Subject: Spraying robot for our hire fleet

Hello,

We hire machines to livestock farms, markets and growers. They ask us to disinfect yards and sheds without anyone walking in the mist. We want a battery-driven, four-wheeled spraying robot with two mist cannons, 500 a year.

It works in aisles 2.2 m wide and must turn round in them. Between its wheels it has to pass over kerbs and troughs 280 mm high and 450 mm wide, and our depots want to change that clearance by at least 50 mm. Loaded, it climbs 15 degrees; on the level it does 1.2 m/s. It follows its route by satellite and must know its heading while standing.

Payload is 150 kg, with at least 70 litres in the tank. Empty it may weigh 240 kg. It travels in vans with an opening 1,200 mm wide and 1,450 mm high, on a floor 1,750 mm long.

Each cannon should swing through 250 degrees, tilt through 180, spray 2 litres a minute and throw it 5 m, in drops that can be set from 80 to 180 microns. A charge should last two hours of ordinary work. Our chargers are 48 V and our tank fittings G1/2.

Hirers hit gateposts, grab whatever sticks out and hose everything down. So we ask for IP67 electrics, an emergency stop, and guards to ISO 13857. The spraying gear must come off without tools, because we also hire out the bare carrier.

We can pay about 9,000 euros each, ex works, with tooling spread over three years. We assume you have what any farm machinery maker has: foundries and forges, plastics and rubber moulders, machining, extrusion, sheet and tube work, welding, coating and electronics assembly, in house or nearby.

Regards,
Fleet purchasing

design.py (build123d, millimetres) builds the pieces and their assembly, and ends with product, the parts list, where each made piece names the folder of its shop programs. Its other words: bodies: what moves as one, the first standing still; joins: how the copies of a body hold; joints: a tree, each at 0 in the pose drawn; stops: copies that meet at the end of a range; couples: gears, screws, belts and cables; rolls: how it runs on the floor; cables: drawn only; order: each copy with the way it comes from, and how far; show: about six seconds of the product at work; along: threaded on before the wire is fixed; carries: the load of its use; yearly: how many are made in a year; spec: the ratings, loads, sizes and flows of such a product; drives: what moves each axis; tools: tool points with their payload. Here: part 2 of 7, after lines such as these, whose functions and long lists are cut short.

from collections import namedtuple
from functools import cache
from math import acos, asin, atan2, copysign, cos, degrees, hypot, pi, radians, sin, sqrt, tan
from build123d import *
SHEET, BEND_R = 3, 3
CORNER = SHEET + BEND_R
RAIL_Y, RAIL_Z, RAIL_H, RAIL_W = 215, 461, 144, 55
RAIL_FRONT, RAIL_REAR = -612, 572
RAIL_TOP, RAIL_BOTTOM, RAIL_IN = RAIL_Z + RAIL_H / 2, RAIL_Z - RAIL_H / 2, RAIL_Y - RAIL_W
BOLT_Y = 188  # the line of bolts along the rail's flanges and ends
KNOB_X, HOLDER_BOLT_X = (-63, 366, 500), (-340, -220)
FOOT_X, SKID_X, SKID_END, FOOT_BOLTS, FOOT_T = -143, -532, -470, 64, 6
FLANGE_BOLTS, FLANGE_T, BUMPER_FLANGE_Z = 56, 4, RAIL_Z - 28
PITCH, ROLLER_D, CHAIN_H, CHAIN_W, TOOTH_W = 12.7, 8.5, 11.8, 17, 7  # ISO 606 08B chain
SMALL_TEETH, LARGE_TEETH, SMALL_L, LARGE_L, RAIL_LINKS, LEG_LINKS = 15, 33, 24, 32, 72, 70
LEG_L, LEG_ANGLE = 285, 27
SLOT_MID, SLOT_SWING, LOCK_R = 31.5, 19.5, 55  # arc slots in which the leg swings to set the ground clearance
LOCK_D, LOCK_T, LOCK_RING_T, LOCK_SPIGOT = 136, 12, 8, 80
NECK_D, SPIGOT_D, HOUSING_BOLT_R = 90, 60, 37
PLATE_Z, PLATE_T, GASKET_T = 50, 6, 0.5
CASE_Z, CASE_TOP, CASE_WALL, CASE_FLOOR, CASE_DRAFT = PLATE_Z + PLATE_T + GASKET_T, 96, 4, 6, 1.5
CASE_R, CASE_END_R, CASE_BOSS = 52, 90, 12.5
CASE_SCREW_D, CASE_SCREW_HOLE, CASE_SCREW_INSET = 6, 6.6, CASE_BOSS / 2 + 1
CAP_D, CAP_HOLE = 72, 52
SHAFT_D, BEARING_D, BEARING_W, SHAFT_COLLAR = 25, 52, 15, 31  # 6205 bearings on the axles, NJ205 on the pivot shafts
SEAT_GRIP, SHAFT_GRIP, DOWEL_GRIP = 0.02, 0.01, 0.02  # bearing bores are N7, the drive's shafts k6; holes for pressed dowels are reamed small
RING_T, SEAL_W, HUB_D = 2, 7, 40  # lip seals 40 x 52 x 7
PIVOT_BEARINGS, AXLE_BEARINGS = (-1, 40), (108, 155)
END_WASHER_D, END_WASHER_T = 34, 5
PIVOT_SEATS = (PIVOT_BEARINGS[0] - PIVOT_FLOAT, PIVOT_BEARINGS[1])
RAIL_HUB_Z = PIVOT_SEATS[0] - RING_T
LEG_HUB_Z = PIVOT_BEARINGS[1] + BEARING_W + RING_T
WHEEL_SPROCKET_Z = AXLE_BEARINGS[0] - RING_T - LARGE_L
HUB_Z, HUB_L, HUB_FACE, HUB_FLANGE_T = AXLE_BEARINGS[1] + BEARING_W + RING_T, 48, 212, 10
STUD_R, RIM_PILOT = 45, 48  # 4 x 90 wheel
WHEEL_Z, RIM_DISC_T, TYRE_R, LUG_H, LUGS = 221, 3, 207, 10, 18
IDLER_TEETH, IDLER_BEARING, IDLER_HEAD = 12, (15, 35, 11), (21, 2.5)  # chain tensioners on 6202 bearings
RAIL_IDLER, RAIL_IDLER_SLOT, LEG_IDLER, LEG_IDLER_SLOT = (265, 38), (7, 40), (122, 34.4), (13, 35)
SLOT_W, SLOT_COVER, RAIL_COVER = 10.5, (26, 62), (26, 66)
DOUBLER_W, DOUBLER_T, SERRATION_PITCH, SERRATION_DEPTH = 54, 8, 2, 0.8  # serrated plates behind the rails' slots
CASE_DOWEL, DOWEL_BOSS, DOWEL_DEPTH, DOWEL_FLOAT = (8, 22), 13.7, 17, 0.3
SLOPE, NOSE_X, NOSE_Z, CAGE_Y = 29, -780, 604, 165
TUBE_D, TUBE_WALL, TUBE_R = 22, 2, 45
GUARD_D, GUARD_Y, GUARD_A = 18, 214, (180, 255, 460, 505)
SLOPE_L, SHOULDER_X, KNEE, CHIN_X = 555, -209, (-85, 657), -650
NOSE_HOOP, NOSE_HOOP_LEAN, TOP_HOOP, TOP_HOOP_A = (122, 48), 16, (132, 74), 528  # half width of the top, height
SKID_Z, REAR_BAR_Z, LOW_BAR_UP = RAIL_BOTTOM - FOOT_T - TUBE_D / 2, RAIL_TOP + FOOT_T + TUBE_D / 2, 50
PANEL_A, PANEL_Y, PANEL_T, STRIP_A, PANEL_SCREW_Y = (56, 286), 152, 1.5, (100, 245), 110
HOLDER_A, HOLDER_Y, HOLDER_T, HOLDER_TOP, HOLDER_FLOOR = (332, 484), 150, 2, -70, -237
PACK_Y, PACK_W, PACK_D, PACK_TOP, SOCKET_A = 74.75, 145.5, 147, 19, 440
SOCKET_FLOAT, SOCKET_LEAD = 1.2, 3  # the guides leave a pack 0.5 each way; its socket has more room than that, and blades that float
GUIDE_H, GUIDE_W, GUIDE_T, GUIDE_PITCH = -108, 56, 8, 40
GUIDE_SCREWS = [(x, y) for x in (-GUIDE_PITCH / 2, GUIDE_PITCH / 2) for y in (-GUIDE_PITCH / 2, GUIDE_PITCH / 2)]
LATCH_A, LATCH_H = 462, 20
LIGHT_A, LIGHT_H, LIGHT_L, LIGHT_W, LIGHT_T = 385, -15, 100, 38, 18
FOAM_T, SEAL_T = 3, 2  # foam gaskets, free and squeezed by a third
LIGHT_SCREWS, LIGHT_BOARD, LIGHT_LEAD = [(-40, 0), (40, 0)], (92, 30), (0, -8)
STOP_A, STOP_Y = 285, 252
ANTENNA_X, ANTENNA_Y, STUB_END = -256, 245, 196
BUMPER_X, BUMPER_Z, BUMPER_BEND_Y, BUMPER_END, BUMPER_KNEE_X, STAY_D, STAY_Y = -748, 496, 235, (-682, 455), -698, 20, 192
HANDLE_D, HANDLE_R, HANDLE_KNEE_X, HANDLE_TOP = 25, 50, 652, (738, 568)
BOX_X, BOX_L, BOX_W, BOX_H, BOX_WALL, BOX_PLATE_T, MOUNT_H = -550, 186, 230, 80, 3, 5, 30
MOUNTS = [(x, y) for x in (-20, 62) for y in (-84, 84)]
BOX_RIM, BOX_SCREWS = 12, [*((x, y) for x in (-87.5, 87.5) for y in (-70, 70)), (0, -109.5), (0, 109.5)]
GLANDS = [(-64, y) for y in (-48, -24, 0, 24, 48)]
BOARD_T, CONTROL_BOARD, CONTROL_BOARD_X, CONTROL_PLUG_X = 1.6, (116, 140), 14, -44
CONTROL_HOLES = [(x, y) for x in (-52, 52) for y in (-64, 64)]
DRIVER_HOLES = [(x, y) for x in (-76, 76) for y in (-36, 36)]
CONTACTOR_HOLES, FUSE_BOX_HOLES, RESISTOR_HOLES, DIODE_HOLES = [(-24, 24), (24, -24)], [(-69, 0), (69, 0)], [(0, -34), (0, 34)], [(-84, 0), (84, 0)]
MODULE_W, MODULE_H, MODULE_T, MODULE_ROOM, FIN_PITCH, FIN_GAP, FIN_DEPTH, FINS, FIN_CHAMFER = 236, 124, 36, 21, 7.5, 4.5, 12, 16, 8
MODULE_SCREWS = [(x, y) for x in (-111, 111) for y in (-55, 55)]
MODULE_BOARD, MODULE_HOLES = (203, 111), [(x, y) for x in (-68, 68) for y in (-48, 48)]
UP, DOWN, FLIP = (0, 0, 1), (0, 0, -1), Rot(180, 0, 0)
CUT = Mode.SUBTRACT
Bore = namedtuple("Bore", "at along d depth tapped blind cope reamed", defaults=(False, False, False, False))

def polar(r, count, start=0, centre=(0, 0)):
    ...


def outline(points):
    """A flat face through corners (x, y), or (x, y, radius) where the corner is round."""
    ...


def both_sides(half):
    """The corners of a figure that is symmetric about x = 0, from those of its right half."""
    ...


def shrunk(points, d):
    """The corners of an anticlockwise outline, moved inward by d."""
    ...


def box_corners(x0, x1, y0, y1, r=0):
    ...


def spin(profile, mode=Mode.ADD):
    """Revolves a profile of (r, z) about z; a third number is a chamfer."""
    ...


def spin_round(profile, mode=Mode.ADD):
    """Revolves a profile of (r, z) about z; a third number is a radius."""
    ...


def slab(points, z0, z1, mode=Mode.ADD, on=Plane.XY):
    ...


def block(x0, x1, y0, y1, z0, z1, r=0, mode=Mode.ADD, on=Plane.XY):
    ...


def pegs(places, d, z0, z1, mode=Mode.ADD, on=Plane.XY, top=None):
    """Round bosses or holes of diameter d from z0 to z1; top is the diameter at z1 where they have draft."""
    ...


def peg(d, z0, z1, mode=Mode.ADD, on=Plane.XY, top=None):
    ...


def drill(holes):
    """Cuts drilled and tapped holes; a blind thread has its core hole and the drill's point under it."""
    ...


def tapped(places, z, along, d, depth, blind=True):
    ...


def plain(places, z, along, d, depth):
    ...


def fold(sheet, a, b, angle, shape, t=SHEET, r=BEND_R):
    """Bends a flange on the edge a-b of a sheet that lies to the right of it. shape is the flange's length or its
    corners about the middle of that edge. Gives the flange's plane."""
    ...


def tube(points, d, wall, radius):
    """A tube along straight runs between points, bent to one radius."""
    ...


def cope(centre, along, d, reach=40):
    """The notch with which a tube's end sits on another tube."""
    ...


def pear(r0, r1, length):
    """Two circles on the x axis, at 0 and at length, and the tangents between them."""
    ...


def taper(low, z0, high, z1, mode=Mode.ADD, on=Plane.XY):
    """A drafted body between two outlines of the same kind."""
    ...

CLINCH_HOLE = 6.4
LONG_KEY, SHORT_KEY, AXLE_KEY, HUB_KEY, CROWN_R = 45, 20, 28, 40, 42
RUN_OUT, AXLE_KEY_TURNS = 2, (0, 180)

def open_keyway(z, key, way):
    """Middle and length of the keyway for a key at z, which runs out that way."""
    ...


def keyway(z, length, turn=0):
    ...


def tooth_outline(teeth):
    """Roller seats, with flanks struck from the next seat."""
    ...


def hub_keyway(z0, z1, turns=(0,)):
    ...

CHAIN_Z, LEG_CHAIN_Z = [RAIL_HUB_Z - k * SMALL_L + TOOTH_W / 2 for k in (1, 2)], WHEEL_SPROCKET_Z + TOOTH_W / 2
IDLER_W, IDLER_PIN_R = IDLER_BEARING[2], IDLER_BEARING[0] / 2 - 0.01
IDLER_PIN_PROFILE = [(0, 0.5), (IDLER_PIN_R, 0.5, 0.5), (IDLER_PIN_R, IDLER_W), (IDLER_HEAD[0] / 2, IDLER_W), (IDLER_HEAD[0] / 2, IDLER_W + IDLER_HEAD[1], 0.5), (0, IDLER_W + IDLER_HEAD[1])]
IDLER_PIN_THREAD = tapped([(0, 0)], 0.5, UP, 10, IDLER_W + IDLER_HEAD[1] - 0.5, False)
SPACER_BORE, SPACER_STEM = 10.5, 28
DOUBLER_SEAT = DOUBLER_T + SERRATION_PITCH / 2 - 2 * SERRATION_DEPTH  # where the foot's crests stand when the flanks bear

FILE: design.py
LEG_SPACER, SHORT_SPACER, LONG_SPACER = ((*foot, gap - IDLER_W / 2) for *foot, gap in (  # across the foot, its thickness, and length
    (34, 4, CASE_TOP - CASE_FLOOR - LEG_CHAIN_Z), (34, 5, -SHEET - DOUBLER_SEAT - CHAIN_Z[0]), (50, 9, -SHEET - DOUBLER_SEAT - CHAIN_Z[1])))
DOUBLER_H = RAIL_H - 2 * CORNER
DOUBLER_GROOVES = [RAIL_IDLER[1] + k * SERRATION_PITCH for k in range(-29, 14)]
END_WASHER_PROFILE = [(SPACER_BORE / 2, 0), (END_WASHER_D / 2, 0, 0.5), (END_WASHER_D / 2, END_WASHER_T, 0.5), (SPACER_BORE / 2, END_WASHER_T)]


def spacer_profile(foot, thick, length):
    """The wide foot spreads the chain's moment over the wall; the nose touches only the bearing's inner ring."""
    bore, stem, nose = SPACER_BORE / 2, SPACER_STEM / 2, IDLER_HEAD[0] / 2
    return [(bore, 0), (foot / 2, 0, 0.5), (foot / 2, thick), (stem, thick), (stem, length - 1.5), (nose, length - 1.5), (nose, length), (bore, length)]


def make_turned(profile):
    with BuildPart() as piece:
        spin(profile)
    return piece.part


def make_end_washer():  # thick, so that it bridges the hub's bore under the bolt's whole preload
    return make_turned(END_WASHER_PROFILE)


def make_idler_pin():
    with BuildPart() as pin:
        spin(IDLER_PIN_PROFILE)
        drill(IDLER_PIN_THREAD)
    return pin.part


def make_idler():
    with BuildPart() as idler:
        extrude(Plane.XY.offset((IDLER_W - TOOTH_W) / 2) * tooth_outline(IDLER_TEETH), TOOTH_W, dir=UP)
        peg(IDLER_BEARING[1], 0, IDLER_W)
        peg(IDLER_BEARING[0], 0, IDLER_W, CUT)
    return idler.part


def make_leg_spacer():
    return make_turned(spacer_profile(*LEG_SPACER))


def serrate(grooves, z, into):
    """Right-angled grooves along x, in the face at z."""
    with BuildSketch(Plane.YZ) as vees:
        add([outline([(y - SERRATION_DEPTH, z), (y + SERRATION_DEPTH, z), (y, z + into * SERRATION_DEPTH)]) for y in grooves])
    extrude(vees.sketch, DOUBLER_W, both=True, mode=CUT)


def foot_grooves(foot):
    count = 2 * int(foot / 2 / SERRATION_PITCH + 1)
    return [(k - (count - 1) / 2) * SERRATION_PITCH for k in range(count)]


def make_rail_spacer(foot, thick, length):
    with BuildPart() as spacer:
        spin(spacer_profile(foot, thick, length))
        serrate(foot_grooves(foot), 0, 1)
    return spacer.part


def make_short_spacer():
    return make_rail_spacer(*SHORT_SPACER)


def make_long_spacer():
    return make_rail_spacer(*LONG_SPACER)


def doubler_blank():
    with BuildPart() as blank:
        with BuildSketch():
            RectangleRounded(DOUBLER_W, DOUBLER_H, 3)
            SlotCenterPoint((0, sum(RAIL_IDLER_SLOT) / 2), (0, RAIL_IDLER_SLOT[1]), SLOT_W, mode=CUT)
        extrude(amount=DOUBLER_T)
    return blank.part


def make_doubler():
    with BuildPart() as doubler:
        add(doubler_blank())
        serrate(DOUBLER_GROOVES, DOUBLER_T, -1)
    return doubler.part


def make_idler_cover():  # leaves at most 5.3 of the rail's slot open wherever the idler stands, and ends below the rail's top, where the battery holder slides on
    with BuildPart() as cover:
        with BuildSketch():
            SlotOverall(RAIL_COVER[1], RAIL_COVER[0], rotation=90)
            Circle(SLOT_W / 2, mode=CUT)
        extrude(amount=2)
    return cover.part


def make_slot_washer():  # covers the leg's slot wherever the idler stands
    with BuildPart() as washer:
        with BuildSketch():
            SlotOverall(SLOT_COVER[1], SLOT_COVER[0], rotation=90)
            Circle(SLOT_W / 2, mode=CUT)
        extrude(amount=SHEET)
    return washer.part


# ================================================================ legs; x runs from the pivot to the axle
LOCK_ANGLES, INDEX_BOLTS = [half + a for half in (0, 180) for a in (0, 90 - LEG_ANGLE, 90 + LEG_ANGLE)], ((1, 4), (2, 5))
LOCK_BOLTS, HOUSING_BOLTS = [polar(LOCK_R, 1, a)[0] for a in LOCK_ANGLES], polar(HOUSING_BOLT_R, 6, 30)
SEAT, SHOULDER = (BEARING_D - SEAT_GRIP) / 2, 23
PIVOT_HOUSING_PROFILE = [
    (SEAT, -12, 1), (LOCK_SPIGOT / 2, -12, 1), (LOCK_SPIGOT / 2, 0), (LOCK_D / 2, 0, 0.5), (LOCK_D / 2, LOCK_T, 2), (NECK_D / 2, LOCK_T),
    (NECK_D / 2, PLATE_Z, 0.5), (SPIGOT_D / 2, PLATE_Z), (SPIGOT_D / 2, PLATE_Z + PLATE_T, 0.8), (SEAT, PLATE_Z + PLATE_T, 0.8),
    (SEAT, PIVOT_BEARINGS[1]), (SHOULDER, PIVOT_BEARINGS[1]), (SHOULDER, PIVOT_BEARINGS[0] + BEARING_W), (SEAT, PIVOT_BEARINGS[0] + BEARING_W)]
PIVOT_HOUSING_HOLES = plain(LOCK_BOLTS, LOCK_T, DOWN, 8.4, LOCK_T) + tapped(HOUSING_BOLTS, PLATE_Z, DOWN, 8, 17)
AXLE_HOUSING_END = HUB_Z + SEAL_W + 2
AXLE_HOUSING_PROFILE = [
    (SEAT, CASE_TOP - CASE_FLOOR, 0.8), (SPIGOT_D / 2, CASE_TOP - CASE_FLOOR, 0.8), (SPIGOT_D / 2, CASE_TOP), (NECK_D / 2, CASE_TOP, 0.5), (NECK_D / 2, CASE_TOP + 28), (34, CASE_TOP + 44),
    (34, AXLE_HOUSING_END, 1), (SEAT, AXLE_HOUSING_END, 1), (SEAT, AXLE_BEARINGS[1]), (SHOULDER, AXLE_BEARINGS[1]), (SHOULDER, AXLE_BEARINGS[0] + BEARING_W), (SEAT, AXLE_BEARINGS[0] + BEARING_W)]
AXLE_HOUSING_HOLES = tapped(HOUSING_BOLTS, CASE_TOP, UP, 8, 17)


def make_pivot_housing():
    with BuildPart() as housing:
        spin(PIVOT_HOUSING_PROFILE)
        drill(PIVOT_HOUSING_HOLES)
    return housing.part


def make_axle_housing():
    with BuildPart() as housing:
        spin(AXLE_HOUSING_PROFILE)
        drill(AXLE_HOUSING_HOLES)
    return housing.part


LOCK_RING_HOLES = tapped(LOCK_BOLTS, LOCK_RING_T, DOWN, 8, LOCK_RING_T, False)


def make_lock_ring():
    with BuildPart() as ring:
        slab([(*polar(LOCK_R + 10 / cos(pi / 6), 1, a)[0], 10) for a in LOCK_ANGLES], 0, LOCK_RING_T)
        peg(LOCK_SPIGOT + 1, 0, LOCK_RING_T, CUT)
        drill(LOCK_RING_HOLES)
    return ring.part


def shaft_profile(z0, bearings, z1):
    """Bearing seats k6 on each side of a collar; the ends beyond them are a sliding fit for the hubs."""
    r, slide, collar = (SHAFT_D + SHAFT_GRIP) / 2, SHAFT_D / 2 - 0.015, SHAFT_COLLAR / 2
    return [(0, z0), (slide, z0, 0.8), (slide, bearings[0] - 1), (r, bearings[0] - 0.5), (r, bearings[0] + BEARING_W), (collar, bearings[0] + BEARING_W), (collar, bearings[1]),
            (r, bearings[1]), (r, bearings[1] + BEARING_W + 0.5), (slide, bearings[1] + BEARING_W + 1), (slide, z1, 0.8), (0, z1)]


def end_threads(z0, z1):
    return tapped([(0, 0)], z0, UP, 10, 18) + tapped([(0, 0)], z1, DOWN, 10, 18)


PIVOT_ENDS, AXLE_ENDS = (RAIL_HUB_Z - 2 * SMALL_L + 1, LEG_HUB_Z + SMALL_L - 1), (WHEEL_SPROCKET_Z + 1, HUB_Z + HUB_L - 1)
LONG_KEY_Z, SHORT_KEY_Z, AXLE_KEY_Z = PIVOT_ENDS[0] - 0.7 + LONG_KEY / 2, PIVOT_ENDS[1] + 0.7 - SHORT_KEY / 2, AXLE_ENDS[0] - 0.7 + AXLE_KEY / 2
PIVOT_KEYS = [open_keyway(LONG_KEY_Z, LONG_KEY, -1), open_keyway(SHORT_KEY_Z, SHORT_KEY, 1)]
AXLE_KEYS = [open_keyway(AXLE_KEY_Z, AXLE_KEY, -1), (HUB_Z + HUB_L / 2, HUB_KEY)]


def make_shaft(ends, bearings, keys, turns=(0,)):
    with BuildPart() as shaft:
        spin(shaft_profile(ends[0], bearings, ends[1]))
        for z, length in keys:
            for turn in turns:
                keyway(z, length, turn)
        drill(end_threads(*ends))
    return shaft.part


def make_pivot_shaft():
    return make_shaft(PIVOT_ENDS, PIVOT_SEATS, PIVOT_KEYS)


def make_axle():
    return make_shaft(AXLE_ENDS, AXLE_BEARINGS, AXLE_KEYS, AXLE_KEY_TURNS)


STUDS = polar(STUD_R, 4, 45)
HUB_PROFILE = [(SHAFT_D / 2, HUB_Z, 0.5), (HUB_D / 2, HUB_Z, 1), (HUB_D / 2, HUB_FACE - HUB_FLANGE_T - 8), (HUB_D / 2 + 8, HUB_FACE - HUB_FLANGE_T), (STUD_R + 12, HUB_FACE - HUB_FLANGE_T, 1),
               (STUD_R + 12, HUB_FACE, 1), (RIM_PILOT / 2, HUB_FACE), (RIM_PILOT / 2, HUB_Z + HUB_L, 1), (SHAFT_D / 2, HUB_Z + HUB_L, 0.5)]
HUB_HOLES = tapped(STUDS, HUB_FACE, DOWN, 10, HUB_FLANGE_T, False)


def make_hub():
    with BuildPart() as hub:
        spin(HUB_PROFILE)
        hub_keyway(HUB_Z, HUB_Z + HUB_L, AXLE_KEY_TURNS)
        drill(HUB_HOLES)
    return hub.part


def case_outline(inset=0):
    return pear(CASE_R - inset, CASE_END_R - inset, LEG_L)


def along_case(d, side, inset=CASE_SCREW_INSET):
    """A boss in the case's straight wall, so far from the pivot."""
    r0, lean = CASE_R - inset, asin((CASE_END_R - CASE_R) / LEG_L)
    return d * cos(lean) - r0 * sin(lean), side * (r0 * cos(lean) + d * sin(lean))


CASE_SCREWS = [*(along_case(d, s) for d in (70, 175) for s in (-1, 1)), *(polar(CASE_END_R - CASE_SCREW_INSET, 1, a, (LEG_L, 0))[0] for a in (-100, -50, 0, 50, 100))]
CASE_END_SCREWS = polar(CASE_R - CASE_SCREW_INSET, 6)[2:5]
CASE_DOWELS = [along_case(d, 1, 7.9) for d in (38, 226)]  # they carry the chain's pull and the shear between case and plate
CASE_BOSSES = CASE_SCREWS + CASE_END_SCREWS + CASE_DOWELS
FLOOR_Z, CASE_SHANK = CASE_TOP - CASE_FLOOR, 17.5
AXLE_BOLTS = [(LEG_L + x, y) for x, y in HOUSING_BOLTS]
CASE_THREADS = tapped(CASE_SCREWS, CASE_Z + CASE_SHANK, UP, CASE_SCREW_D, 13)
END_SCREW_SEAT, END_SCREW_SPOT = CASE_TOP - 5.5, 10.5
CASE_HOLES = [*plain(AXLE_BOLTS, FLOOR_Z, UP, 8.4, CASE_FLOOR), *plain(CASE_END_SCREWS, CASE_Z + CASE_SHANK, UP, CASE_SCREW_HOLE, END_SCREW_SEAT - CASE_Z - CASE_SHANK),
              Bore((*CASE_DOWELS[0], CASE_Z), UP, CASE_DOWEL[0] + 0.03, DOWEL_DEPTH, blind=True, reamed=True)]


def slot_face(centre, end, width):
    with BuildSketch(mode=Mode.PRIVATE) as slot:
        SlotCenterPoint(centre, end, width)
    return slot.face()


# The second dowel stands in a slot along the line of the two, so that their pitch needs no close tolerance.
DOWEL_SLOT = slot_face(CASE_DOWELS[1], Vector(CASE_DOWELS[1]) + (Vector(CASE_DOWELS[1]) - Vector(CASE_DOWELS[0])).normalized() * DOWEL_FLOAT, CASE_DOWEL[0] + 0.03)
IDLER_SLOT = slot_face((LEG_IDLER[0], sum(LEG_IDLER_SLOT) / 2), (LEG_IDLER[0], LEG_IDLER_SLOT[1]), SLOT_W)


def case_room(wall, floor, z0):
    lean = tan(radians(CASE_DRAFT))
    with BuildPart() as room:
        taper(case_outline(wall + (z0 - CASE_Z) * lean), z0, case_outline(wall + (CASE_TOP - floor - CASE_Z) * lean), CASE_TOP - floor)
        fillet(room.edges().group_by(Axis.Z)[-1], 7 - wall)
    return room.part


@cache
def case_casting(stock=0):
    """The die casting, with stock on its joint face and in its two bores."""
    with BuildPart() as case:
        add(case_room(0, 0, CASE_Z - stock))
        add(case_room(CASE_WALL, CASE_FLOOR, CASE_Z - 1), mode=CUT)
        for places, d, core in ((CASE_SCREWS + CASE_END_SCREWS, CASE_BOSS, 7.8), (CASE_DOWELS, DOWEL_BOSS, 7.2)):
            pegs(places, d - 0.7, CASE_Z - stock, FLOOR_Z + 1, top=d)
            pegs(places, core, CASE_Z - 1, CASE_Z + CASE_SHANK, CUT, top=core - 1)
        pegs(CASE_BOSSES, 4.8, CASE_Z + CASE_SHANK - 1, FLOOR_Z + 1, CUT, top=4.1)
        for x, d in ((0, CAP_HOLE), (LEG_L, SPIGOT_D)):
            pegs([(x, 0)], d - 1.6, FLOOR_Z - 0.01, CASE_TOP + 0.01, CUT, top=d - 1)
    return case.part


def make_leg_case():
    with BuildPart() as case:
        add(case_casting())
        pegs([(0, 0)], CAP_HOLE, FLOOR_Z - 1, CASE_TOP, CUT)
        pegs([(LEG_L, 0)], SPIGOT_D + 0.04, FLOOR_Z - 1, CASE_TOP, CUT)
        pegs(CASE_END_SCREWS, END_SCREW_SPOT, END_SCREW_SEAT, CASE_TOP, CUT)
        extrude(Plane.XY.offset(CASE_Z) * DOWEL_SLOT, DOWEL_DEPTH, dir=UP, mode=CUT)
        extrude(Plane.XY.offset(FLOOR_Z) * IDLER_SLOT, CASE_FLOOR, dir=UP, mode=CUT)  # behind the tyre
        drill(CASE_THREADS + CASE_HOLES)
    return case.part


def make_leg_plate():
    with BuildPart() as plate:
        extrude(case_outline(), PLATE_T, dir=UP)
        peg(SPIGOT_D + 0.3, 0, PLATE_T, CUT)
        drill(LEG_PLATE_HOLES)
    return plate.part


LEG_PLATE_HOLES = [*plain(HOUSING_BOLTS, PLATE_T, DOWN, 8.4, PLATE_T), *plain(CASE_SCREWS, PLATE_T, DOWN, CASE_SCREW_HOLE, PLATE_T), *tapped(CASE_END_SCREWS, PLATE_T, DOWN, CASE_SCREW_D, PLATE_T, False),
                   *(Bore((x, y, PLATE_T), DOWN, CASE_DOWEL[0] - DOWEL_GRIP, PLATE_T, reamed=True) for x, y in CASE_DOWELS)]


def make_leg_gasket():
    with BuildPart() as gasket:
        extrude(case_outline(), GASKET_T, dir=UP)
        extrude(case_outline(7), GASKET_T, dir=UP, mode=CUT)
        for places, d in ((CASE_SCREWS + CASE_END_SCREWS, CASE_SCREW_HOLE), (CASE_DOWELS, CASE_DOWEL[0] + 0.2)):
            pegs(places, d + 6.5, 0, GASKET_T)
            pegs(places, d, 0, GASKET_T, CUT)
    return gasket.part


CAP_NECK = CAP_HOLE / 2 + 0.3  # squeezed in its hole by a ninth of its wall
CAP_PROFILE = [(0, 2), (CAP_HOLE / 2 - 2.5, 2), (CAP_HOLE / 2 - 2.3, -9), (CAP_HOLE / 2 - 0.5, -9), (CAP_NECK + 0.4, -CASE_FLOOR - 0.6), (CAP_NECK, -CASE_FLOOR), (CAP_NECK, 0),
               (CAP_D / 2, 0), (CAP_D / 2 - 0.1, 3), (CAP_D / 2 - 1.5, 4.5), (CAP_D / 2 - 4, 4.5), (CAP_D / 2 - 5, 3.5), (CAP_HOLE / 2 + 2, 3.5), (CAP_HOLE / 2, 4.5), (0, 4.5)]


def make_pivot_cap():
    with BuildPart() as cap:
        spin(CAP_PROFILE)
    return cap.part


def make_rim():
    """A 7 x 5.5 pressed steel rim; z = 0 is its middle plane."""
    disc = HUB_FACE - WHEEL_Z
    half = [(76, 28, 6), (89, 44, 6), (89, 70, 3), (103, 70, 3), (106, 80), (103.5, 80), (101, 72.5), (86.5, 72.5, 5), (86.5, 45, 6), (73.5, 29, 6)]
    flipped = [(p[0], -p[1], *p[2:]) for p in half]
    with BuildPart() as rim:
        spin_round([*half, *reversed(flipped[5:]), *reversed(flipped[:5])])
        spin_round([(RIM_PILOT / 2 + 0.1, disc), (63, disc, 6), (74.5, disc + 16), (74.5, disc + 21), (61.5, disc + RIM_DISC_T, 4), (RIM_PILOT / 2 + 0.1, disc + RIM_DISC_T)])
        pegs(STUDS, 10.5, disc, disc + RIM_DISC_T, CUT)
        peg(8, 0, 24, on=Plane((80, 0, 36), z_dir=(-0.6, 0, 0.8)))
    return rim.part


CARCASS = [(89, 70), (103, 70), (107, 82), (138, 98, 45), (166, 92, 20), (TYRE_R - LUG_H - 8, 62, 50), (TYRE_R - LUG_H, 14, 100)]
TREAD = [(150, 96), (173, 96), (192, 80), (TYRE_R - 7, 60), (TYRE_R - 2, 32), (TYRE_R, 10)]


def make_tyre():
    mirrored = lambda half: [*half, *((p[0], -p[1], *p[2:]) for p in reversed(half))]
    step = 360 / LUGS
    chevron = [(-4, -24), (12, -24), (26, 0), (12, 24), (-4, 24), (8, 0)]
    block_lug, shoulder_lug = [(-34, 34), (-14, 30), (-22, 58), (-42, 60)], [(-8, 52), (10, 48), (4, 100), (-9, 100)]
    with BuildPart() as tread:
        spin_round(mirrored(TREAD))
        with BuildSketch(Plane.YZ.offset(166)):
            add([outline([(y - 12, z) for y, z in chevron]), *(outline([(y, s * z) for y, z in lug]) for lug in (block_lug, shoulder_lug) for s in (-1, 1))])
        extrude(amount=50, mode=Mode.INTERSECT)
    with BuildPart() as tyre:
        spin_round(mirrored(CARCASS))
        add([lug.rotate(Axis.Z, step * k, transform=True) for lug in tread.solids() for k in range(LUGS)])
        for s in (-1, 1):
            spin([(150, s * 90), (155, s * 90), (155, s * 96.5), (150, s * 97.5)])
        spin_round(mirrored([(80, 60), (108, 62), (138, 88, 30), (160, 84, 15), (TYRE_R - LUG_H - 12, 54, 40)]), CUT)
    return tyre.part


# ================================================================ cage, bumper and handle
NOSE = Plane((NOSE_X, 0, NOSE_Z), (cos(radians(SLOPE)), 0, sin(radians(SLOPE))), (-sin(radians(SLOPE)), 0, cos(radians(SLOPE))))
NOSE_SIDE = Plane(NOSE.origin, NOSE.x_dir, (0, -1, 0))
ACROSS, SHORT_OF_AXIS = (0, 1, 0), 5
CAGE_TOP = NOSE.from_local_coords((SLOPE_L, 0, 0))
Tube = namedtuple("Tube", "points d wall radius copes")


def short_of(end, before, by=SHORT_OF_AXIS):
    return tuple(Vector(end) + (Vector(before) - Vector(end)).normalized() * by)


def hoop(half, high):
    top = [(0, -half, high), (0, half, high)]
    ends = [(0, -CAGE_Y, 0), (0, CAGE_Y, 0)]
    return Tube([short_of(ends[0], top[0]), *top, short_of(ends[1], top[1])], TUBE_D, TUBE_WALL, TUBE_R, [cope(e, (1, 0, 0), TUBE_D, 15) for e in ends])


def side_tube():
    knee, foot = (KNEE[0], 0, KNEE[1]), (FOOT_X, 0, REAR_BAR_Z)
    points = [(SKID_END, 0, SKID_Z), (CHIN_X, 0, SKID_Z), tuple(NOSE.origin), tuple(CAGE_TOP), (SHOULDER_X, 0, CAGE_TOP.Z), knee, short_of(foot, knee)]
    return Tube(points, TUBE_D, TUBE_WALL, TUBE_R, [cope(foot, ACROSS, TUBE_D, 15)])


REAR_BAR_Y, HANDLE_X, STAY_X = 176, RAIL_REAR + FLANGE_T, RAIL_FRONT - FLANGE_T
TUBES = {
    "side tube": side_tube(),
    "nose hoop": hoop(*NOSE_HOOP),
    "top hoop": hoop(*TOP_HOOP),
    "guard": Tube([(a, y - CAGE_Y, 0) for a, y in zip(GUARD_A, (CAGE_Y, GUARD_Y, GUARD_Y, CAGE_Y))], GUARD_D, 1.5, TUBE_R,
                  [cope((GUARD_A[0] + 15, 0, 0), (1, 0, 0), TUBE_D, 25), cope((GUARD_A[3] - 10, 0, 0), (-1, 0, 0), TUBE_D, 20)]),
    "low bar": Tube([(0, SHORT_OF_AXIS - CAGE_Y, 0), (0, CAGE_Y - SHORT_OF_AXIS, 0)], TUBE_D, TUBE_WALL, 0, [cope((0, s * CAGE_Y, 0), DOWN, TUBE_D, 15) for s in (-1, 1)]),
    "rear bar": Tube([(0, -REAR_BAR_Y, 0), (0, REAR_BAR_Y, 0)], TUBE_D, TUBE_WALL, 0, []),
    "bumper": Tube([(BUMPER_END[0], -BUMPER_END[1], 0), (BUMPER_X, -BUMPER_BEND_Y, 0), (BUMPER_X, BUMPER_BEND_Y, 0), (*BUMPER_END, 0)], TUBE_D, TUBE_WALL, TUBE_R, []),
    "bumper stay": Tube([(STAY_X, 0, BUMPER_FLANGE_Z), (BUMPER_KNEE_X, 0, BUMPER_FLANGE_Z), (BUMPER_X, 0, BUMPER_Z)], STAY_D, TUBE_WALL, TUBE_R, [cope((BUMPER_X, 0, BUMPER_Z), ACROSS, TUBE_D, 15)]),
    "handle": Tube([(HANDLE_X, -BOLT_Y, RAIL_Z), (HANDLE_KNEE_X, -BOLT_Y, RAIL_Z), (HANDLE_TOP[0], -BOLT_Y, HANDLE_TOP[1]),
                            (HANDLE_TOP[0], BOLT_Y, HANDLE_TOP[1]), (HANDLE_KNEE_X, BOLT_Y, RAIL_Z), (HANDLE_X, BOLT_Y, RAIL_Z)], HANDLE_D, TUBE_WALL, HANDLE_R, []),
}


def make_tube(name):
    with BuildPart() as piece:
        tube(*TUBES[name][:4])
        if TUBES[name].copes:
            drill(TUBES[name].copes)
    return piece.part


def make_side_tube():
    return make_tube("side tube")


def make_nose_hoop():
    return make_tube("nose hoop")


def make_top_hoop():
    return make_tube("top hoop")


def make_guard():
    return make_tube("guard")


def make_low_bar():
    return make_tube("low bar")


def make_rear_bar():
    return make_tube("rear bar")


def make_bumper():
    return make_tube("bumper")


def make_bumper_stay():
    return make_tube("bumper stay")


def make_handle():
    return make_tube("handle")


def make_tube_plug():
    with BuildPart() as plug:
        rib = TUBE_D / 2 - TUBE_WALL + 0.25
        spin([(0, -12), (rib, -12, 1), (rib, 0), (TUBE_D / 2, 0), (TUBE_D / 2, 4, 2), (0, 4)])
    return plug.part


def make_bumper_flange():
    with BuildPart() as flange:
        block(-FLANGE_BOLTS / 2 - 13, FLANGE_BOLTS / 2 + 13, -11, 19, 0, FLANGE_T, 10)
        pegs([(s * FLANGE_BOLTS / 2, 0) for s in (-1, 1)], 9, 0, FLANGE_T, CUT)
        pegs([(0, STAY_Y - BOLT_Y)], 8, 0, FLANGE_T, CUT)
    return flange.part


def make_handle_flange():
    with BuildPart() as flange:
        with BuildSketch():
            SlotCenterToCenter(FLANGE_BOLTS - 6, 36)
            Circle(5, mode=CUT)
            with GridLocations(FLANGE_BOLTS, 1, 2, 1):
                Circle(4.5, mode=CUT)
        extrude(amount=FLANGE_T)
    return flange.part


def make_cage_foot():
    """y = 0 is the line of its bolts."""
    with BuildPart() as foot:
        block(-FOOT_BOLTS / 2 - 12, FOOT_BOLTS / 2 + 12, CAGE_Y - BOLT_Y - 11, 12, 0, FOOT_T, 6)
        pegs([(s * FOOT_BOLTS / 2, 0) for s in (-1, 1)], 9, 0, FOOT_T, CUT)
    return foot.part


def make_panel_strip():
    with BuildPart() as strip:
        block(-12, 12, -CAGE_Y - 4, CAGE_Y + 4, 0, SHEET, 3)
        pegs([(0, s * PANEL_SCREW_Y) for s in (-1, 1)], CLINCH_HOLE, 0, SHEET, CUT)
    return strip.part


PANEL_H = TUBE_D / 2 + SHEET


def make_nose_panel():
    a0, a1 = PANEL_A
    half = [(a0, 118), (a0 + 4, 118), (a0 + 26, PANEL_Y, 6), (a1 - 14, PANEL_Y, 6), (a1 - 4, 128), (a1, 128), (a1, 52), (a1 - 8, 52), (a1 - 16, 40, 5)]
    with BuildPart() as panel:
        slab([*half, *((p[0], -p[1], *p[2:]) for p in reversed(half))], 0, PANEL_T)
        pegs([(a, s * PANEL_SCREW_Y) for a in STRIP_A for s in (-1, 1)], 5.5, 0, PANEL_T, CUT)
        fold(Plane.XY, (a0, -118), (a0, 118), -60, 12, PANEL_T, PANEL_T)
        for y0, y1 in ((128, 52), (-52, -128)):
            fold(Plane.XY, (a1, y0), (a1, y1), 60, 9, PANEL_T, PANEL_T)
    return panel.part


def make_light_bracket():
    with BuildPart() as bracket:
        block(-LIGHT_L / 2 - 1, LIGHT_L / 2 + 1, -LIGHT_W / 2 - 1, LIGHT_W / 2 + 1, -SHEET, 0, 6)
        pegs(LIGHT_SCREWS, 3.4, -SHEET, 0, CUT)
        pegs([LIGHT_LEAD], 8, -SHEET, 0, CUT)
    return bracket.part


def make_light_gasket():
    with BuildPart() as gasket:
        block(-LIGHT_L / 2, LIGHT_L / 2, -LIGHT_W / 2, LIGHT_W / 2, 0, FOAM_T, 6)
        pegs(LIGHT_SCREWS, 7, 0, FOAM_T, CUT)  # for the spacers that set its squeeze
        pegs([LIGHT_LEAD], 3, 0, FOAM_T, CUT)  # grips the lead
    return gasket.part


def make_light_board():
    with BuildPart() as board:
        block(-LIGHT_BOARD[0] / 2, LIGHT_BOARD[0] / 2, -LIGHT_BOARD[1] / 2, LIGHT_BOARD[1] / 2, 0, BOARD_T, 3)
        pegs(LIGHT_SCREWS, 3.2, 0, BOARD_T, CUT)
        pegs([LIGHT_LEAD], 5, 0, BOARD_T, CUT)
    return board.part


def lens_body(wall, z0=0):
    rim = box_corners(-LIGHT_L / 2, LIGHT_L / 2, -LIGHT_W / 2, LIGHT_W / 2, 7)
    with BuildPart() as body:
        taper(outline(shrunk(rim, wall + z0 / 20)), z0, outline(shrunk(rim, wall + (LIGHT_T - wall) / 20)), LIGHT_T - wall)
        fillet(body.edges().group_by(Axis.Z)[-1], 3.5 - wall)
    return body.part


def make_lens():
    with BuildPart() as lens:
        add(lens_body(0))
        add(lens_body(2.2, -1), mode=CUT)
        pegs(LIGHT_SCREWS, 5.8, BOARD_T, LIGHT_T - 2, top=6.2)
        pegs(LIGHT_SCREWS, 2.4, BOARD_T, LIGHT_T - 3, CUT, top=2.1)
    return lens.part


def make_stop_bracket():
    with BuildPart() as bracket:
        block(-27, 27, GUARD_Y - STOP_Y - 4, 27, 0, SHEET, 12)
        peg(22.5, 0, SHEET, CUT)  # IEC 60947-5-1 panel hole
    return bracket.part


STOP_TRAVEL = 4


def make_stop_switch():
    with BuildPart() as switch:
        spin([(0, -22), (11, -22), (11, 0), (24, 0), (24, 24, 4), (17, 24), (13, 46), (8.05, 46), (8.05, 30 - STOP_TRAVEL), (0, 30 - STOP_TRAVEL)])
    return switch.part


def make_stop_contacts():
    with BuildPart() as contacts:
        spin([(11, -SHEET), (17, -SHEET), (17, -42, 2), (0, -42), (0, -22), (11, -22)])
    return contacts.part


def make_stop_knob():
    with BuildPart() as knob:
        spin_round([(0, 30), (8, 30), (8, 52), (20, 54), (20, 66, 5), (9, 70, 20), (0, 70)])
    return knob.part


LATCH_POST_PROFILE = [(0, TUBE_D / 2), (7, TUBE_D / 2), (7, LATCH_H, 0.5), (0, LATCH_H)]
LATCH_POST_THREAD = tapped([(0, 0)], LATCH_H, DOWN, 6, LATCH_H - TUBE_D / 2, False)


def make_latch_post():
    with BuildPart() as post:
        spin(LATCH_POST_PROFILE)
        drill(LATCH_POST_THREAD)
    return post.part


def make_latch():
    """A turn button over the pack's corner, with a thumb tab."""
    with BuildPart() as latch:
        slab([(-10, -20), (10, -20), (10, 40, 8), (-10, 40, 8)], 0, SHEET)
        peg(6.3, 0, SHEET, CUT)
        fold(Plane.XY, (10, -20), (-10, -20), 90, [(-10, 0), (10, 0), (10, 14, 3), (-10, 14, 3)])
    return latch.part


STUB_D, KNUCKLE_L = 18, 33
STUB_PROFILE = [(0, 4), (STUB_D / 2, 4), (STUB_D / 2, STUB_END - CAGE_Y, 0.5), (0, STUB_END - CAGE_Y)]
STUB_HOLES = [*tapped([(0, 0)], STUB_END - CAGE_Y, DOWN, 6, STUB_END - CAGE_Y - 4, False), cope((0, 0, 0), (1, 0, 0), TUBE_D, 12)]
KNUCKLE_PROFILE = [(3.3, 0), (STUB_D / 2 + 0.25, 0), (STUB_D / 2 + 0.25, -5, 0.5), (14, -5), (21, 3), (21, 13), (13, 22), (13, KNUCKLE_L, 0.5), (3.3, KNUCKLE_L)]


def make_antenna_stub():
    with BuildPart() as stub:
        spin(STUB_PROFILE)
        drill(STUB_HOLES)
    return stub.part


def make_antenna_knuckle():
    with BuildPart() as knuckle:
        spin(KNUCKLE_PROFILE)
    return knuckle.part


ANTENNA_SEAT = 10

def make_antenna():
    """The RTK helix above its mount and the radio whip below; y points away from the cage."""
    side, foot = Plane((0, 0, 0), (1, 0, 0), ACROSS), STUB_END + KNUCKLE_L - ANTENNA_Y
    with BuildPart() as antenna:
        spin([(0, -110), (8, -110, 2), (8, -38), (16, -30), (16, 14), (19, 18), (19, 50), (21, 52), (21, 58), (13, 62), (13, 96, 2), (0, 96)])
        peg(44, foot, 12, on=side)
        peg(6.6, foot, 30, CUT, side)
        peg(12, ANTENNA_SEAT, 30, CUT, side)
    return antenna.part


# ================================================================ battery holder
HOLDER_BEND = 2 * HOLDER_T
SOCKET_HOLES = [(SOCKET_A, s * PACK_Y + y) for s in (-1, 1) for y in (-42, 42)]
H_SLOT = both_sides([(7, -2), (7, -12), (11, -12), (11, 12), (7, 12), (7, 2)])


def make_left_holder_side():
    """x is a, y is h; two flanges guide the packs, and the foot bolts to the rail."""
    a0, a1, side = HOLDER_A[0] + HOLDER_BEND, HOLDER_A[1] - HOLDER_BEND, Plane.XY.offset(HOLDER_Y - HOLDER_T)
    low = lambda a: (RAIL_TOP + HOLDER_BEND - NOSE_Z - a * sin(radians(SLOPE))) / cos(radians(SLOPE))
    window = lambda a, wide, top: [(a, top, 3), (a, low(a) + 26, 3), (a + wide, low(a + wide) + 26, 3), (a + wide, top, 3)]
    with BuildPart() as piece:
        slab([(a0, HOLDER_TOP), (a0, low(a0)), (a1, low(a1)), (a1, HOLDER_TOP)], 0, HOLDER_T, on=side)
        for corners in (window(353, 28, -178), window(431, 28, -178), box_corners(398, 414, -190, -120, 4), [(406 + a, h - 259) for a, h in H_SLOT]):
            slab(corners, 0, HOLDER_T, CUT, side)
        pegs([(sum(HOLDER_A) / 2 + a, GUIDE_H + h) for a, h in GUIDE_SCREWS], 3.4, 0, HOLDER_T, CUT, side)
        fold(side, (a0, low(a0) + 10), (a0, HOLDER_TOP), -90, 56, HOLDER_T, HOLDER_T)
        fold(side, (a1, HOLDER_TOP), (a1, low(a1) + 16), -90, 56, HOLDER_T, HOLDER_T)
        foot = fold(side, (a1 - 3, low(a1 - 3)), (a0 + 3, low(a0 + 3)), 90, BOLT_Y + 12 - HOLDER_Y - HOLDER_T, HOLDER_T, HOLDER_T)
        pegs([tuple(foot.to_local_coords(NOSE_SIDE.to_local_coords(Vector(x, -BOLT_Y, RAIL_TOP))))[:2] for x in HOLDER_BOLT_X], 9, 0, HOLDER_T, CUT, foot)
    return piece.part


def make_right_holder_side():
    with BuildPart() as piece:
        add(make_left_holder_side())
        mirror(about=Plane.XY, mode=Mode.REPLACE)
    return piece.part


GUIDE_THREADS = tapped(GUIDE_SCREWS, GUIDE_T, DOWN, 3, GUIDE_T, False)


def make_pack_guide():  # runs in the groove in the pack's side
    half, lead = GUIDE_W / 2, 3
    with BuildPart() as guide:
        slab(both_sides([(half, -half, 2), (half, half, 2), (half - lead, half + 3 * lead, 2)]), 0, GUIDE_T)
        drill(GUIDE_THREADS)
    return guide.part


DIVIDER_TAB = 30


def make_holder_floor():
    a0, a1, y = HOLDER_A[0] + HOLDER_T, HOLDER_A[1] - HOLDER_T, HOLDER_Y - HOLDER_T
    with BuildPart() as floor:
        block(a0, a1, -y, y, -HOLDER_T, 0, 3)
        for s in (-1, 1):
            block(SOCKET_A - 11, SOCKET_A + 11, s * PACK_Y - 31, s * PACK_Y + 31, -HOLDER_T, 0, 3, CUT)
        pegs(SOCKET_HOLES, 4.5, -HOLDER_T, 0, CUT)
        block((a0 + a1 - DIVIDER_TAB) / 2 - 0.1, (a0 + a1 + DIVIDER_TAB) / 2 + 0.1, -1.6, 1.6, -HOLDER_T, 0, mode=CUT)
    return floor.part


def make_holder_divider():
    half, high = (HOLDER_A[1] - HOLDER_A[0]) / 2 - HOLDER_T, HOLDER_TOP - HOLDER_FLOOR
    with BuildPart() as divider:
        slab(both_sides([(DIVIDER_TAB / 2, -HOLDER_T), (DIVIDER_TAB / 2, 0), (half, 0), (half, high, 12)]), -SHEET / 2, SHEET / 2)
        block(-45, 45, 30, high - 30, -SHEET, SHEET, 12, CUT)
    return divider.part


def make_pack_socket():
    """z = 0 is the top of the holder's floor; its blades stand up into the pack."""
    with BuildPart() as socket:
        block(-16, 16, -50, 50, -26, -HOLDER_T, 4)
        block(-10, 10, -30, 30, -HOLDER_T, 18, 4)
        chamfer(socket.edges().group_by(Axis.Z)[-1], SOCKET_LEAD)
        pegs([(0, -42), (0, 42)], 4, -12, -HOLDER_T, CUT)
    return socket.part


def make_pack():
    high, plug = PACK_TOP - HOLDER_FLOOR, SOCKET_A - sum(HOLDER_A) / 2
    with BuildPart() as pack:
        block(-PACK_D / 2, PACK_D / 2, -PACK_W / 2, PACK_W / 2, 0, high, 12)
        chamfer(pack.edges().group_by(Axis.Z)[-1] + pack.edges().group_by(Axis.Z)[0], 4)
        block(-PACK_D / 2 - 1, PACK_D / 2 + 1, -PACK_W / 2 - 1, PACK_W / 2 + 1, high - 52, high - 49, mode=CUT)
        block(-PACK_D / 2 + 2, PACK_D / 2 - 2, -PACK_W / 2 + 2, PACK_W / 2 - 2, high - 52, high - 49, 10)
        for s in (-1, 1):
            block(-58, 44, s * 27 - 15, s * 27 + 15, high - 34, high, 6, CUT)  # the grip
            block(-PACK_D, PACK_D, s * 52 - 2, s * 52 + 2, high - 3, high, mode=CUT)
            block(-GUIDE_W / 2 - 0.5, GUIDE_W / 2 + 0.5, *sorted((s * (PACK_W / 2 - GUIDE_T), s * PACK_W)), 0, HOLDER_TOP - HOLDER_FLOOR, mode=CUT)  # for the guide
        block(-45, 31, -14, 14, high - 34, high - 14, mode=CUT)
        block(plug - 10 - SOCKET_FLOAT, plug + 10 + SOCKET_FLOAT, -30 - SOCKET_FLOAT, 30 + SOCKET_FLOAT, 0, 19, 4, CUT)
        block(plug - 6, plug + 6, -48, 48, 0, 3, 3, CUT)
    return pack.part


# ================================================================ controller, drivers and expansion module
BOX_OUTLINE = box_corners(-BOX_L / 2, BOX_L / 2, -BOX_W / 2, BOX_W / 2, 26)
BOX_FOOT = 9
CONTROL_PILLARS = [(CONTROL_BOARD_X + x, y) for x, y in CONTROL_HOLES]
BOX_PLATE_HOLES = [hole for places, d in ((BOX_SCREWS, 4), (CONTROL_PILLARS, 3), (GLANDS, 16)) for hole in tapped(places, BOX_PLATE_T, DOWN, d, BOX_PLATE_T, False)]


def make_box_plate():
    with BuildPart() as plate:
        slab(BOX_OUTLINE, 0, BOX_PLATE_T)
        pegs(MOUNTS, 6.6, 0, BOX_PLATE_T, CUT)
        drill(BOX_PLATE_HOLES)
    return plate.part


def make_box_gasket():
    with BuildPart() as gasket:
        slab(BOX_OUTLINE, 0, FOAM_T)
        slab(shrunk(BOX_OUTLINE, BOX_RIM + BOX_WALL), 0, FOAM_T, CUT)
        for x, y in BOX_SCREWS:  # notches round the cover's feet
            out = (copysign(9, x), 0) if x else (0, copysign(9, y))
            with BuildSketch():
                SlotCenterPoint((x + out[0] / 2, y + out[1] / 2), (x, y), BOX_FOOT + 0.6)
            extrude(amount=FOAM_T, mode=CUT)
    return gasket.part


def box_body(wall, z0=0):
    """Upright walls with draft, then a wide chamfer that is longest at the front."""
    shoulder, foot = BOX_H - 30 - 0.35 * wall, shrunk(BOX_OUTLINE, BOX_RIM + wall)
    roof = shrunk(box_corners(-BOX_L / 2 + 46, BOX_L / 2 - 26, -BOX_W / 2 + 34, BOX_W / 2 - 34, 12), 0.4 * wall)
    with BuildPart() as body:
        add(Solid.make_loft([Plane.XY.offset(z) * outline(p).outer_wire() for z, p in ((z0, shrunk(foot, z0 / 30)), (shoulder, shrunk(foot, shoulder / 30)), (BOX_H - wall, roof))], ruled=True))
    return body.part


def make_box_cover():
    with BuildPart() as cover:
        add(box_body(0))
        slab(BOX_OUTLINE, 0, BOX_WALL)
        add(box_body(BOX_WALL, -1), mode=CUT)
        pegs(BOX_SCREWS, BOX_FOOT - 0.2, -SEAL_T, 0, top=BOX_FOOT)  # feet that set the gasket's squeeze
        pegs(BOX_SCREWS, 4.5, -SEAL_T, BOX_WALL, CUT)
    return cover.part


def make_rubber_mount():
    with BuildPart() as mount:
        spin([(3, 0), (12.5, 0), (12.5, 3), (10, 10), (10, MOUNT_H - 10), (12.5, MOUNT_H - 3), (12.5, MOUNT_H), (3, MOUNT_H), (3, MOUNT_H - 11), (0, MOUNT_H - 11), (0, 11), (3, 11)])
    return mount.part


def make_control_board():
    with BuildPart() as board:
        block(-CONTROL_BOARD[0] / 2, CONTROL_BOARD[0] / 2, -CONTROL_BOARD[1] / 2, CONTROL_BOARD[1] / 2, 0, BOARD_T, 3)
        pegs(CONTROL_HOLES, 3.2, 0, BOARD_T, CUT)
    return board.part


# The 48 V units come with gasketed covers over their terminals. Each lead leaves its terminal through a sleeve that seals on it; the smaller covers' own screws are left out
LUG_FOOT, HOOD_WALL, SLEEVE_WALL = 6, 2.5, 2
Port = namedtuple("Port", "at along d length")
MAIN_D, FEED_LEAD_D, PHASE_D, MODULE_LEAD_D, CANNON_LEAD_D, CHARGE_LEAD_D = 10.5, 7.5, 5.5, 5.5, 3.5, 2.2


def terminal_cover(corners, z0, z1, ports):
    with BuildPart() as cover:
        slab(corners, z0, z1)
        for port in ports:
            peg(port.d + 2 * SLEEVE_WALL, 0, port.length, on=Plane(port.at, z_dir=port.along))
        slab(shrunk(corners, HOOD_WALL), z0, z1 - HOOD_WALL, CUT)
        drill([Bore(*port) for port in ports])
    return cover.part


DRIVER_H, DRIVER_STUD_TOP, DRIVER_PLUG_TOP = 44, 52, 54
DRIVER_PORTS = [Port((x, 0, DRIVER_STUD_TOP), UP, d, 18) for x, d in ((-44, FEED_LEAD_D), (-22, FEED_LEAD_D), (10, PHASE_D), (30, PHASE_D), (50, PHASE_D))]  # plus, minus, U, V, W


def make_traction_driver():
    with BuildPart() as driver:
        block(-85, 85, -48, 48, 0, LUG_FOOT, 6)
        block(-67, 67, -46, 46, LUG_FOOT, DRIVER_H, 8)
        pegs([port.at[:2] for port in DRIVER_PORTS], 12, DRIVER_H, DRIVER_STUD_TOP)
        for s in (-1, 1):
            block(-15, 15, s * 30 - 8, s * 30 + 8, DRIVER_H, DRIVER_PLUG_TOP, 2)
        pegs(DRIVER_HOLES, 5.5, 0, LUG_FOOT, CUT)
    return driver.part


def make_driver_cover():
    return terminal_cover(box_corners(-57, 63, -14, 14, 6), DRIVER_H, DRIVER_H + 20, DRIVER_PORTS)


CONTACTOR_D, CONTACTOR_H, CONTACTOR_STUD_TOP = 54, 60, 72
MAIN_IN, MAIN_OUT = (Port((s * 13, 0, CONTACTOR_STUD_TOP), (s, -0.3, 0.5), MAIN_D, 26) for s in (-1, 1))
CHARGE_IN = Port((13, 5, CONTACTOR_STUD_TOP - 3), (-0.4, 1, 0), CHARGE_LEAD_D, 28)


def make_contactor():
    with BuildPart() as contactor:
        block(-42, 42, -14, 14, 0, LUG_FOOT, 8, on=Plane((0, 0, 0), (*CONTACTOR_HOLES[1], 0), UP))  # the lugs lie clear of the cover's sleeves
        peg(CONTACTOR_D, 0, CONTACTOR_H)
        pegs([MAIN_IN.at[:2], MAIN_OUT.at[:2]], 10, CONTACTOR_H, CONTACTOR_STUD_TOP)
        pegs(CONTACTOR_HOLES, 5.5, 0, LUG_FOOT, CUT)
    return contactor.part


def make_contactor_cover():
    r = CONTACTOR_D / 2
    return terminal_cover(box_corners(-r, r, -r, r, r), CONTACTOR_H, CONTACTOR_H + 30, (MAIN_IN, MAIN_OUT, CHARGE_IN))


# The fuse box's studs: plus and minus for the supply, for each driver, for each cannon and for the module. The fuses lie between the two groups, under a lid of their own.
FUSE_BOX_H, STUD_H, FUSE_COVER_TOP = 26, 6, 44
FUSE_BOX_OUTLINE, FUSE_LID = box_corners(-62, 62, -28, 28, 5), box_corners(-24, 30, -25, 25, 6)
stud_pair = lambda d, *places: [Port((x, y, FUSE_BOX_H + STUD_H), UP, d, 17) for x, y in places]
SUPPLY_STUDS, MODULE_STUDS = stud_pair(MAIN_D, (-33, -8), (-33, 8)), stud_pair(MODULE_LEAD_D, (52, -7), (52, 7))
DRIVER_STUDS, CANNON_STUDS = ([stud_pair(d, (x0, s * 20), (x1, s * 20)) for s in (-1, 1)] for d, x0, x1 in ((FEED_LEAD_D, -53, -40), (CANNON_LEAD_D, 37, 50)))
FUSE_COVER_SCREWS = [(-53, 0), (39, 0)]
FUSE_BOX_THREADS = tapped(FUSE_COVER_SCREWS, FUSE_BOX_H, DOWN, 4, 10)
FUSE_BOX_PORTS = [port for pair in (SUPPLY_STUDS, MODULE_STUDS, *DRIVER_STUDS, *CANNON_STUDS) for port in pair]


def make_fuse_box():
    with BuildPart() as box:
        block(-75, 75, -9, 9, 0, LUG_FOOT, 6)
        slab(FUSE_BOX_OUTLINE, 0, FUSE_BOX_H)
        pegs([port.at[:2] for port in FUSE_BOX_PORTS], 9, FUSE_BOX_H, FUSE_BOX_H + STUD_H)
        pegs(FUSE_BOX_HOLES, 5.5, 0, LUG_FOOT, CUT)
        drill(FUSE_BOX_THREADS)
    return box.part


def make_fuse_box_cover():
    """Its gasketed fuse lid opens without a lead coming off; the lid is drawn shut, as one with the cover."""
    with BuildPart() as cover:
        add(terminal_cover(FUSE_BOX_OUTLINE, FUSE_BOX_H, FUSE_COVER_TOP, FUSE_BOX_PORTS))
        pegs(FUSE_COVER_SCREWS, 9, FUSE_BOX_H, FUSE_COVER_TOP)
        pegs(FUSE_COVER_SCREWS, 4.5, FUSE_BOX_H, FUSE_COVER_TOP, CUT)
        slab(FUSE_LID, FUSE_COVER_TOP, FUSE_COVER_TOP + HOOD_WALL)
        block(-9, 15, -1.5, 1.5, FUSE_COVER_TOP, FUSE_COVER_TOP + 10, 1)
    return cover.part


RESISTOR_H = 16


def make_precharge_resistor():
    with BuildPart() as resistor:
        block(-10, 10, -41, 41, 0, LUG_FOOT, 4)
        block(-10, 10, -27, 27, 0, RESISTOR_H)
        pegs(RESISTOR_HOLES, 5.5, 0, LUG_FOOT, CUT)
    return resistor.part


DIODE_H, DIODE_STUD_TOP, DIODE_STUD_D = 26, 38, 11
PACK_PORTS = [[Port((s * x, DIODE_STUD_D / 2, DIODE_STUD_TOP - 5), (0, 1, 0), FEED_LEAD_D, 12) for x in (60, 36)] for s in (-1, 1)]  # plus and minus of each pack
COMMON_PORTS = [Port((s * 12, 0, DIODE_STUD_TOP), UP, MAIN_D, 13) for s in (-1, 1)]
DIODE_PORTS = [*PACK_PORTS[0], *PACK_PORTS[1], *COMMON_PORTS]


def make_diode_module():
    with BuildPart() as module:
        block(-92, 92, -24, 24, 0, LUG_FOOT, 5)
        block(-75, 75, -23, 23, LUG_FOOT, DIODE_H, 5)
        pegs([(port.at[0], 0) for port in DIODE_PORTS], DIODE_STUD_D, DIODE_H, DIODE_STUD_TOP)
        pegs(DIODE_HOLES, 5.5, 0, LUG_FOOT, CUT)
    return module.part


def make_fuse_module_cover():
    return terminal_cover(box_corners(-73, 73, -12, 12, 5), DIODE_H, DIODE_H + 20, DIODE_PORTS)


MODULE_PAD, MODULE_BOARD_TOP, MODULE_LEADS_Y, FIN_HALF = MODULE_T - 10, 9, 34, FINS * FIN_PITCH / 2 + 1.5
MODULE_POCKET = box_corners(-103, 103, -57, 57, 5.5)
MODULE_THREADS = tapped(MODULE_SCREWS, 0, UP, 4, 10) + tapped(MODULE_HOLES, MODULE_BOARD_TOP, UP, 3, 6)


def strip_seats(strip):
    x, pitches, _ = strip
    return [(x, sum(pitches[:k]) + (pitch - sum(pitches)) / 2) for k, pitch in enumerate(pitches)]


def strip_outline(strip):
    x, pitches, wide = strip
    return box_corners(x - wide / 2, x + wide / 2, -sum(pitches) / 2 - 1.5, sum(pitches) / 2 + 1.5, 1.7)


def strip_window(strip):
    return shrunk(strip_outline(strip), -0.5)


def fin_grooves():
    """(x, from y, to y): the middle ones are broken by the two label pads."""
    out = []
    for k in range(FINS):
        x, end = (k - (FINS - 1) / 2) * FIN_PITCH, MODULE_H / 2 + 6
        breaks = [-end, *([-46, -28] if abs(x) < FIN_PITCH else []), *([16, 52] if abs(x) < 4 * FIN_PITCH else []), end]
        out += [(x, y0, y1) for y0, y1 in zip(breaks[::2], breaks[1::2])]
    return out
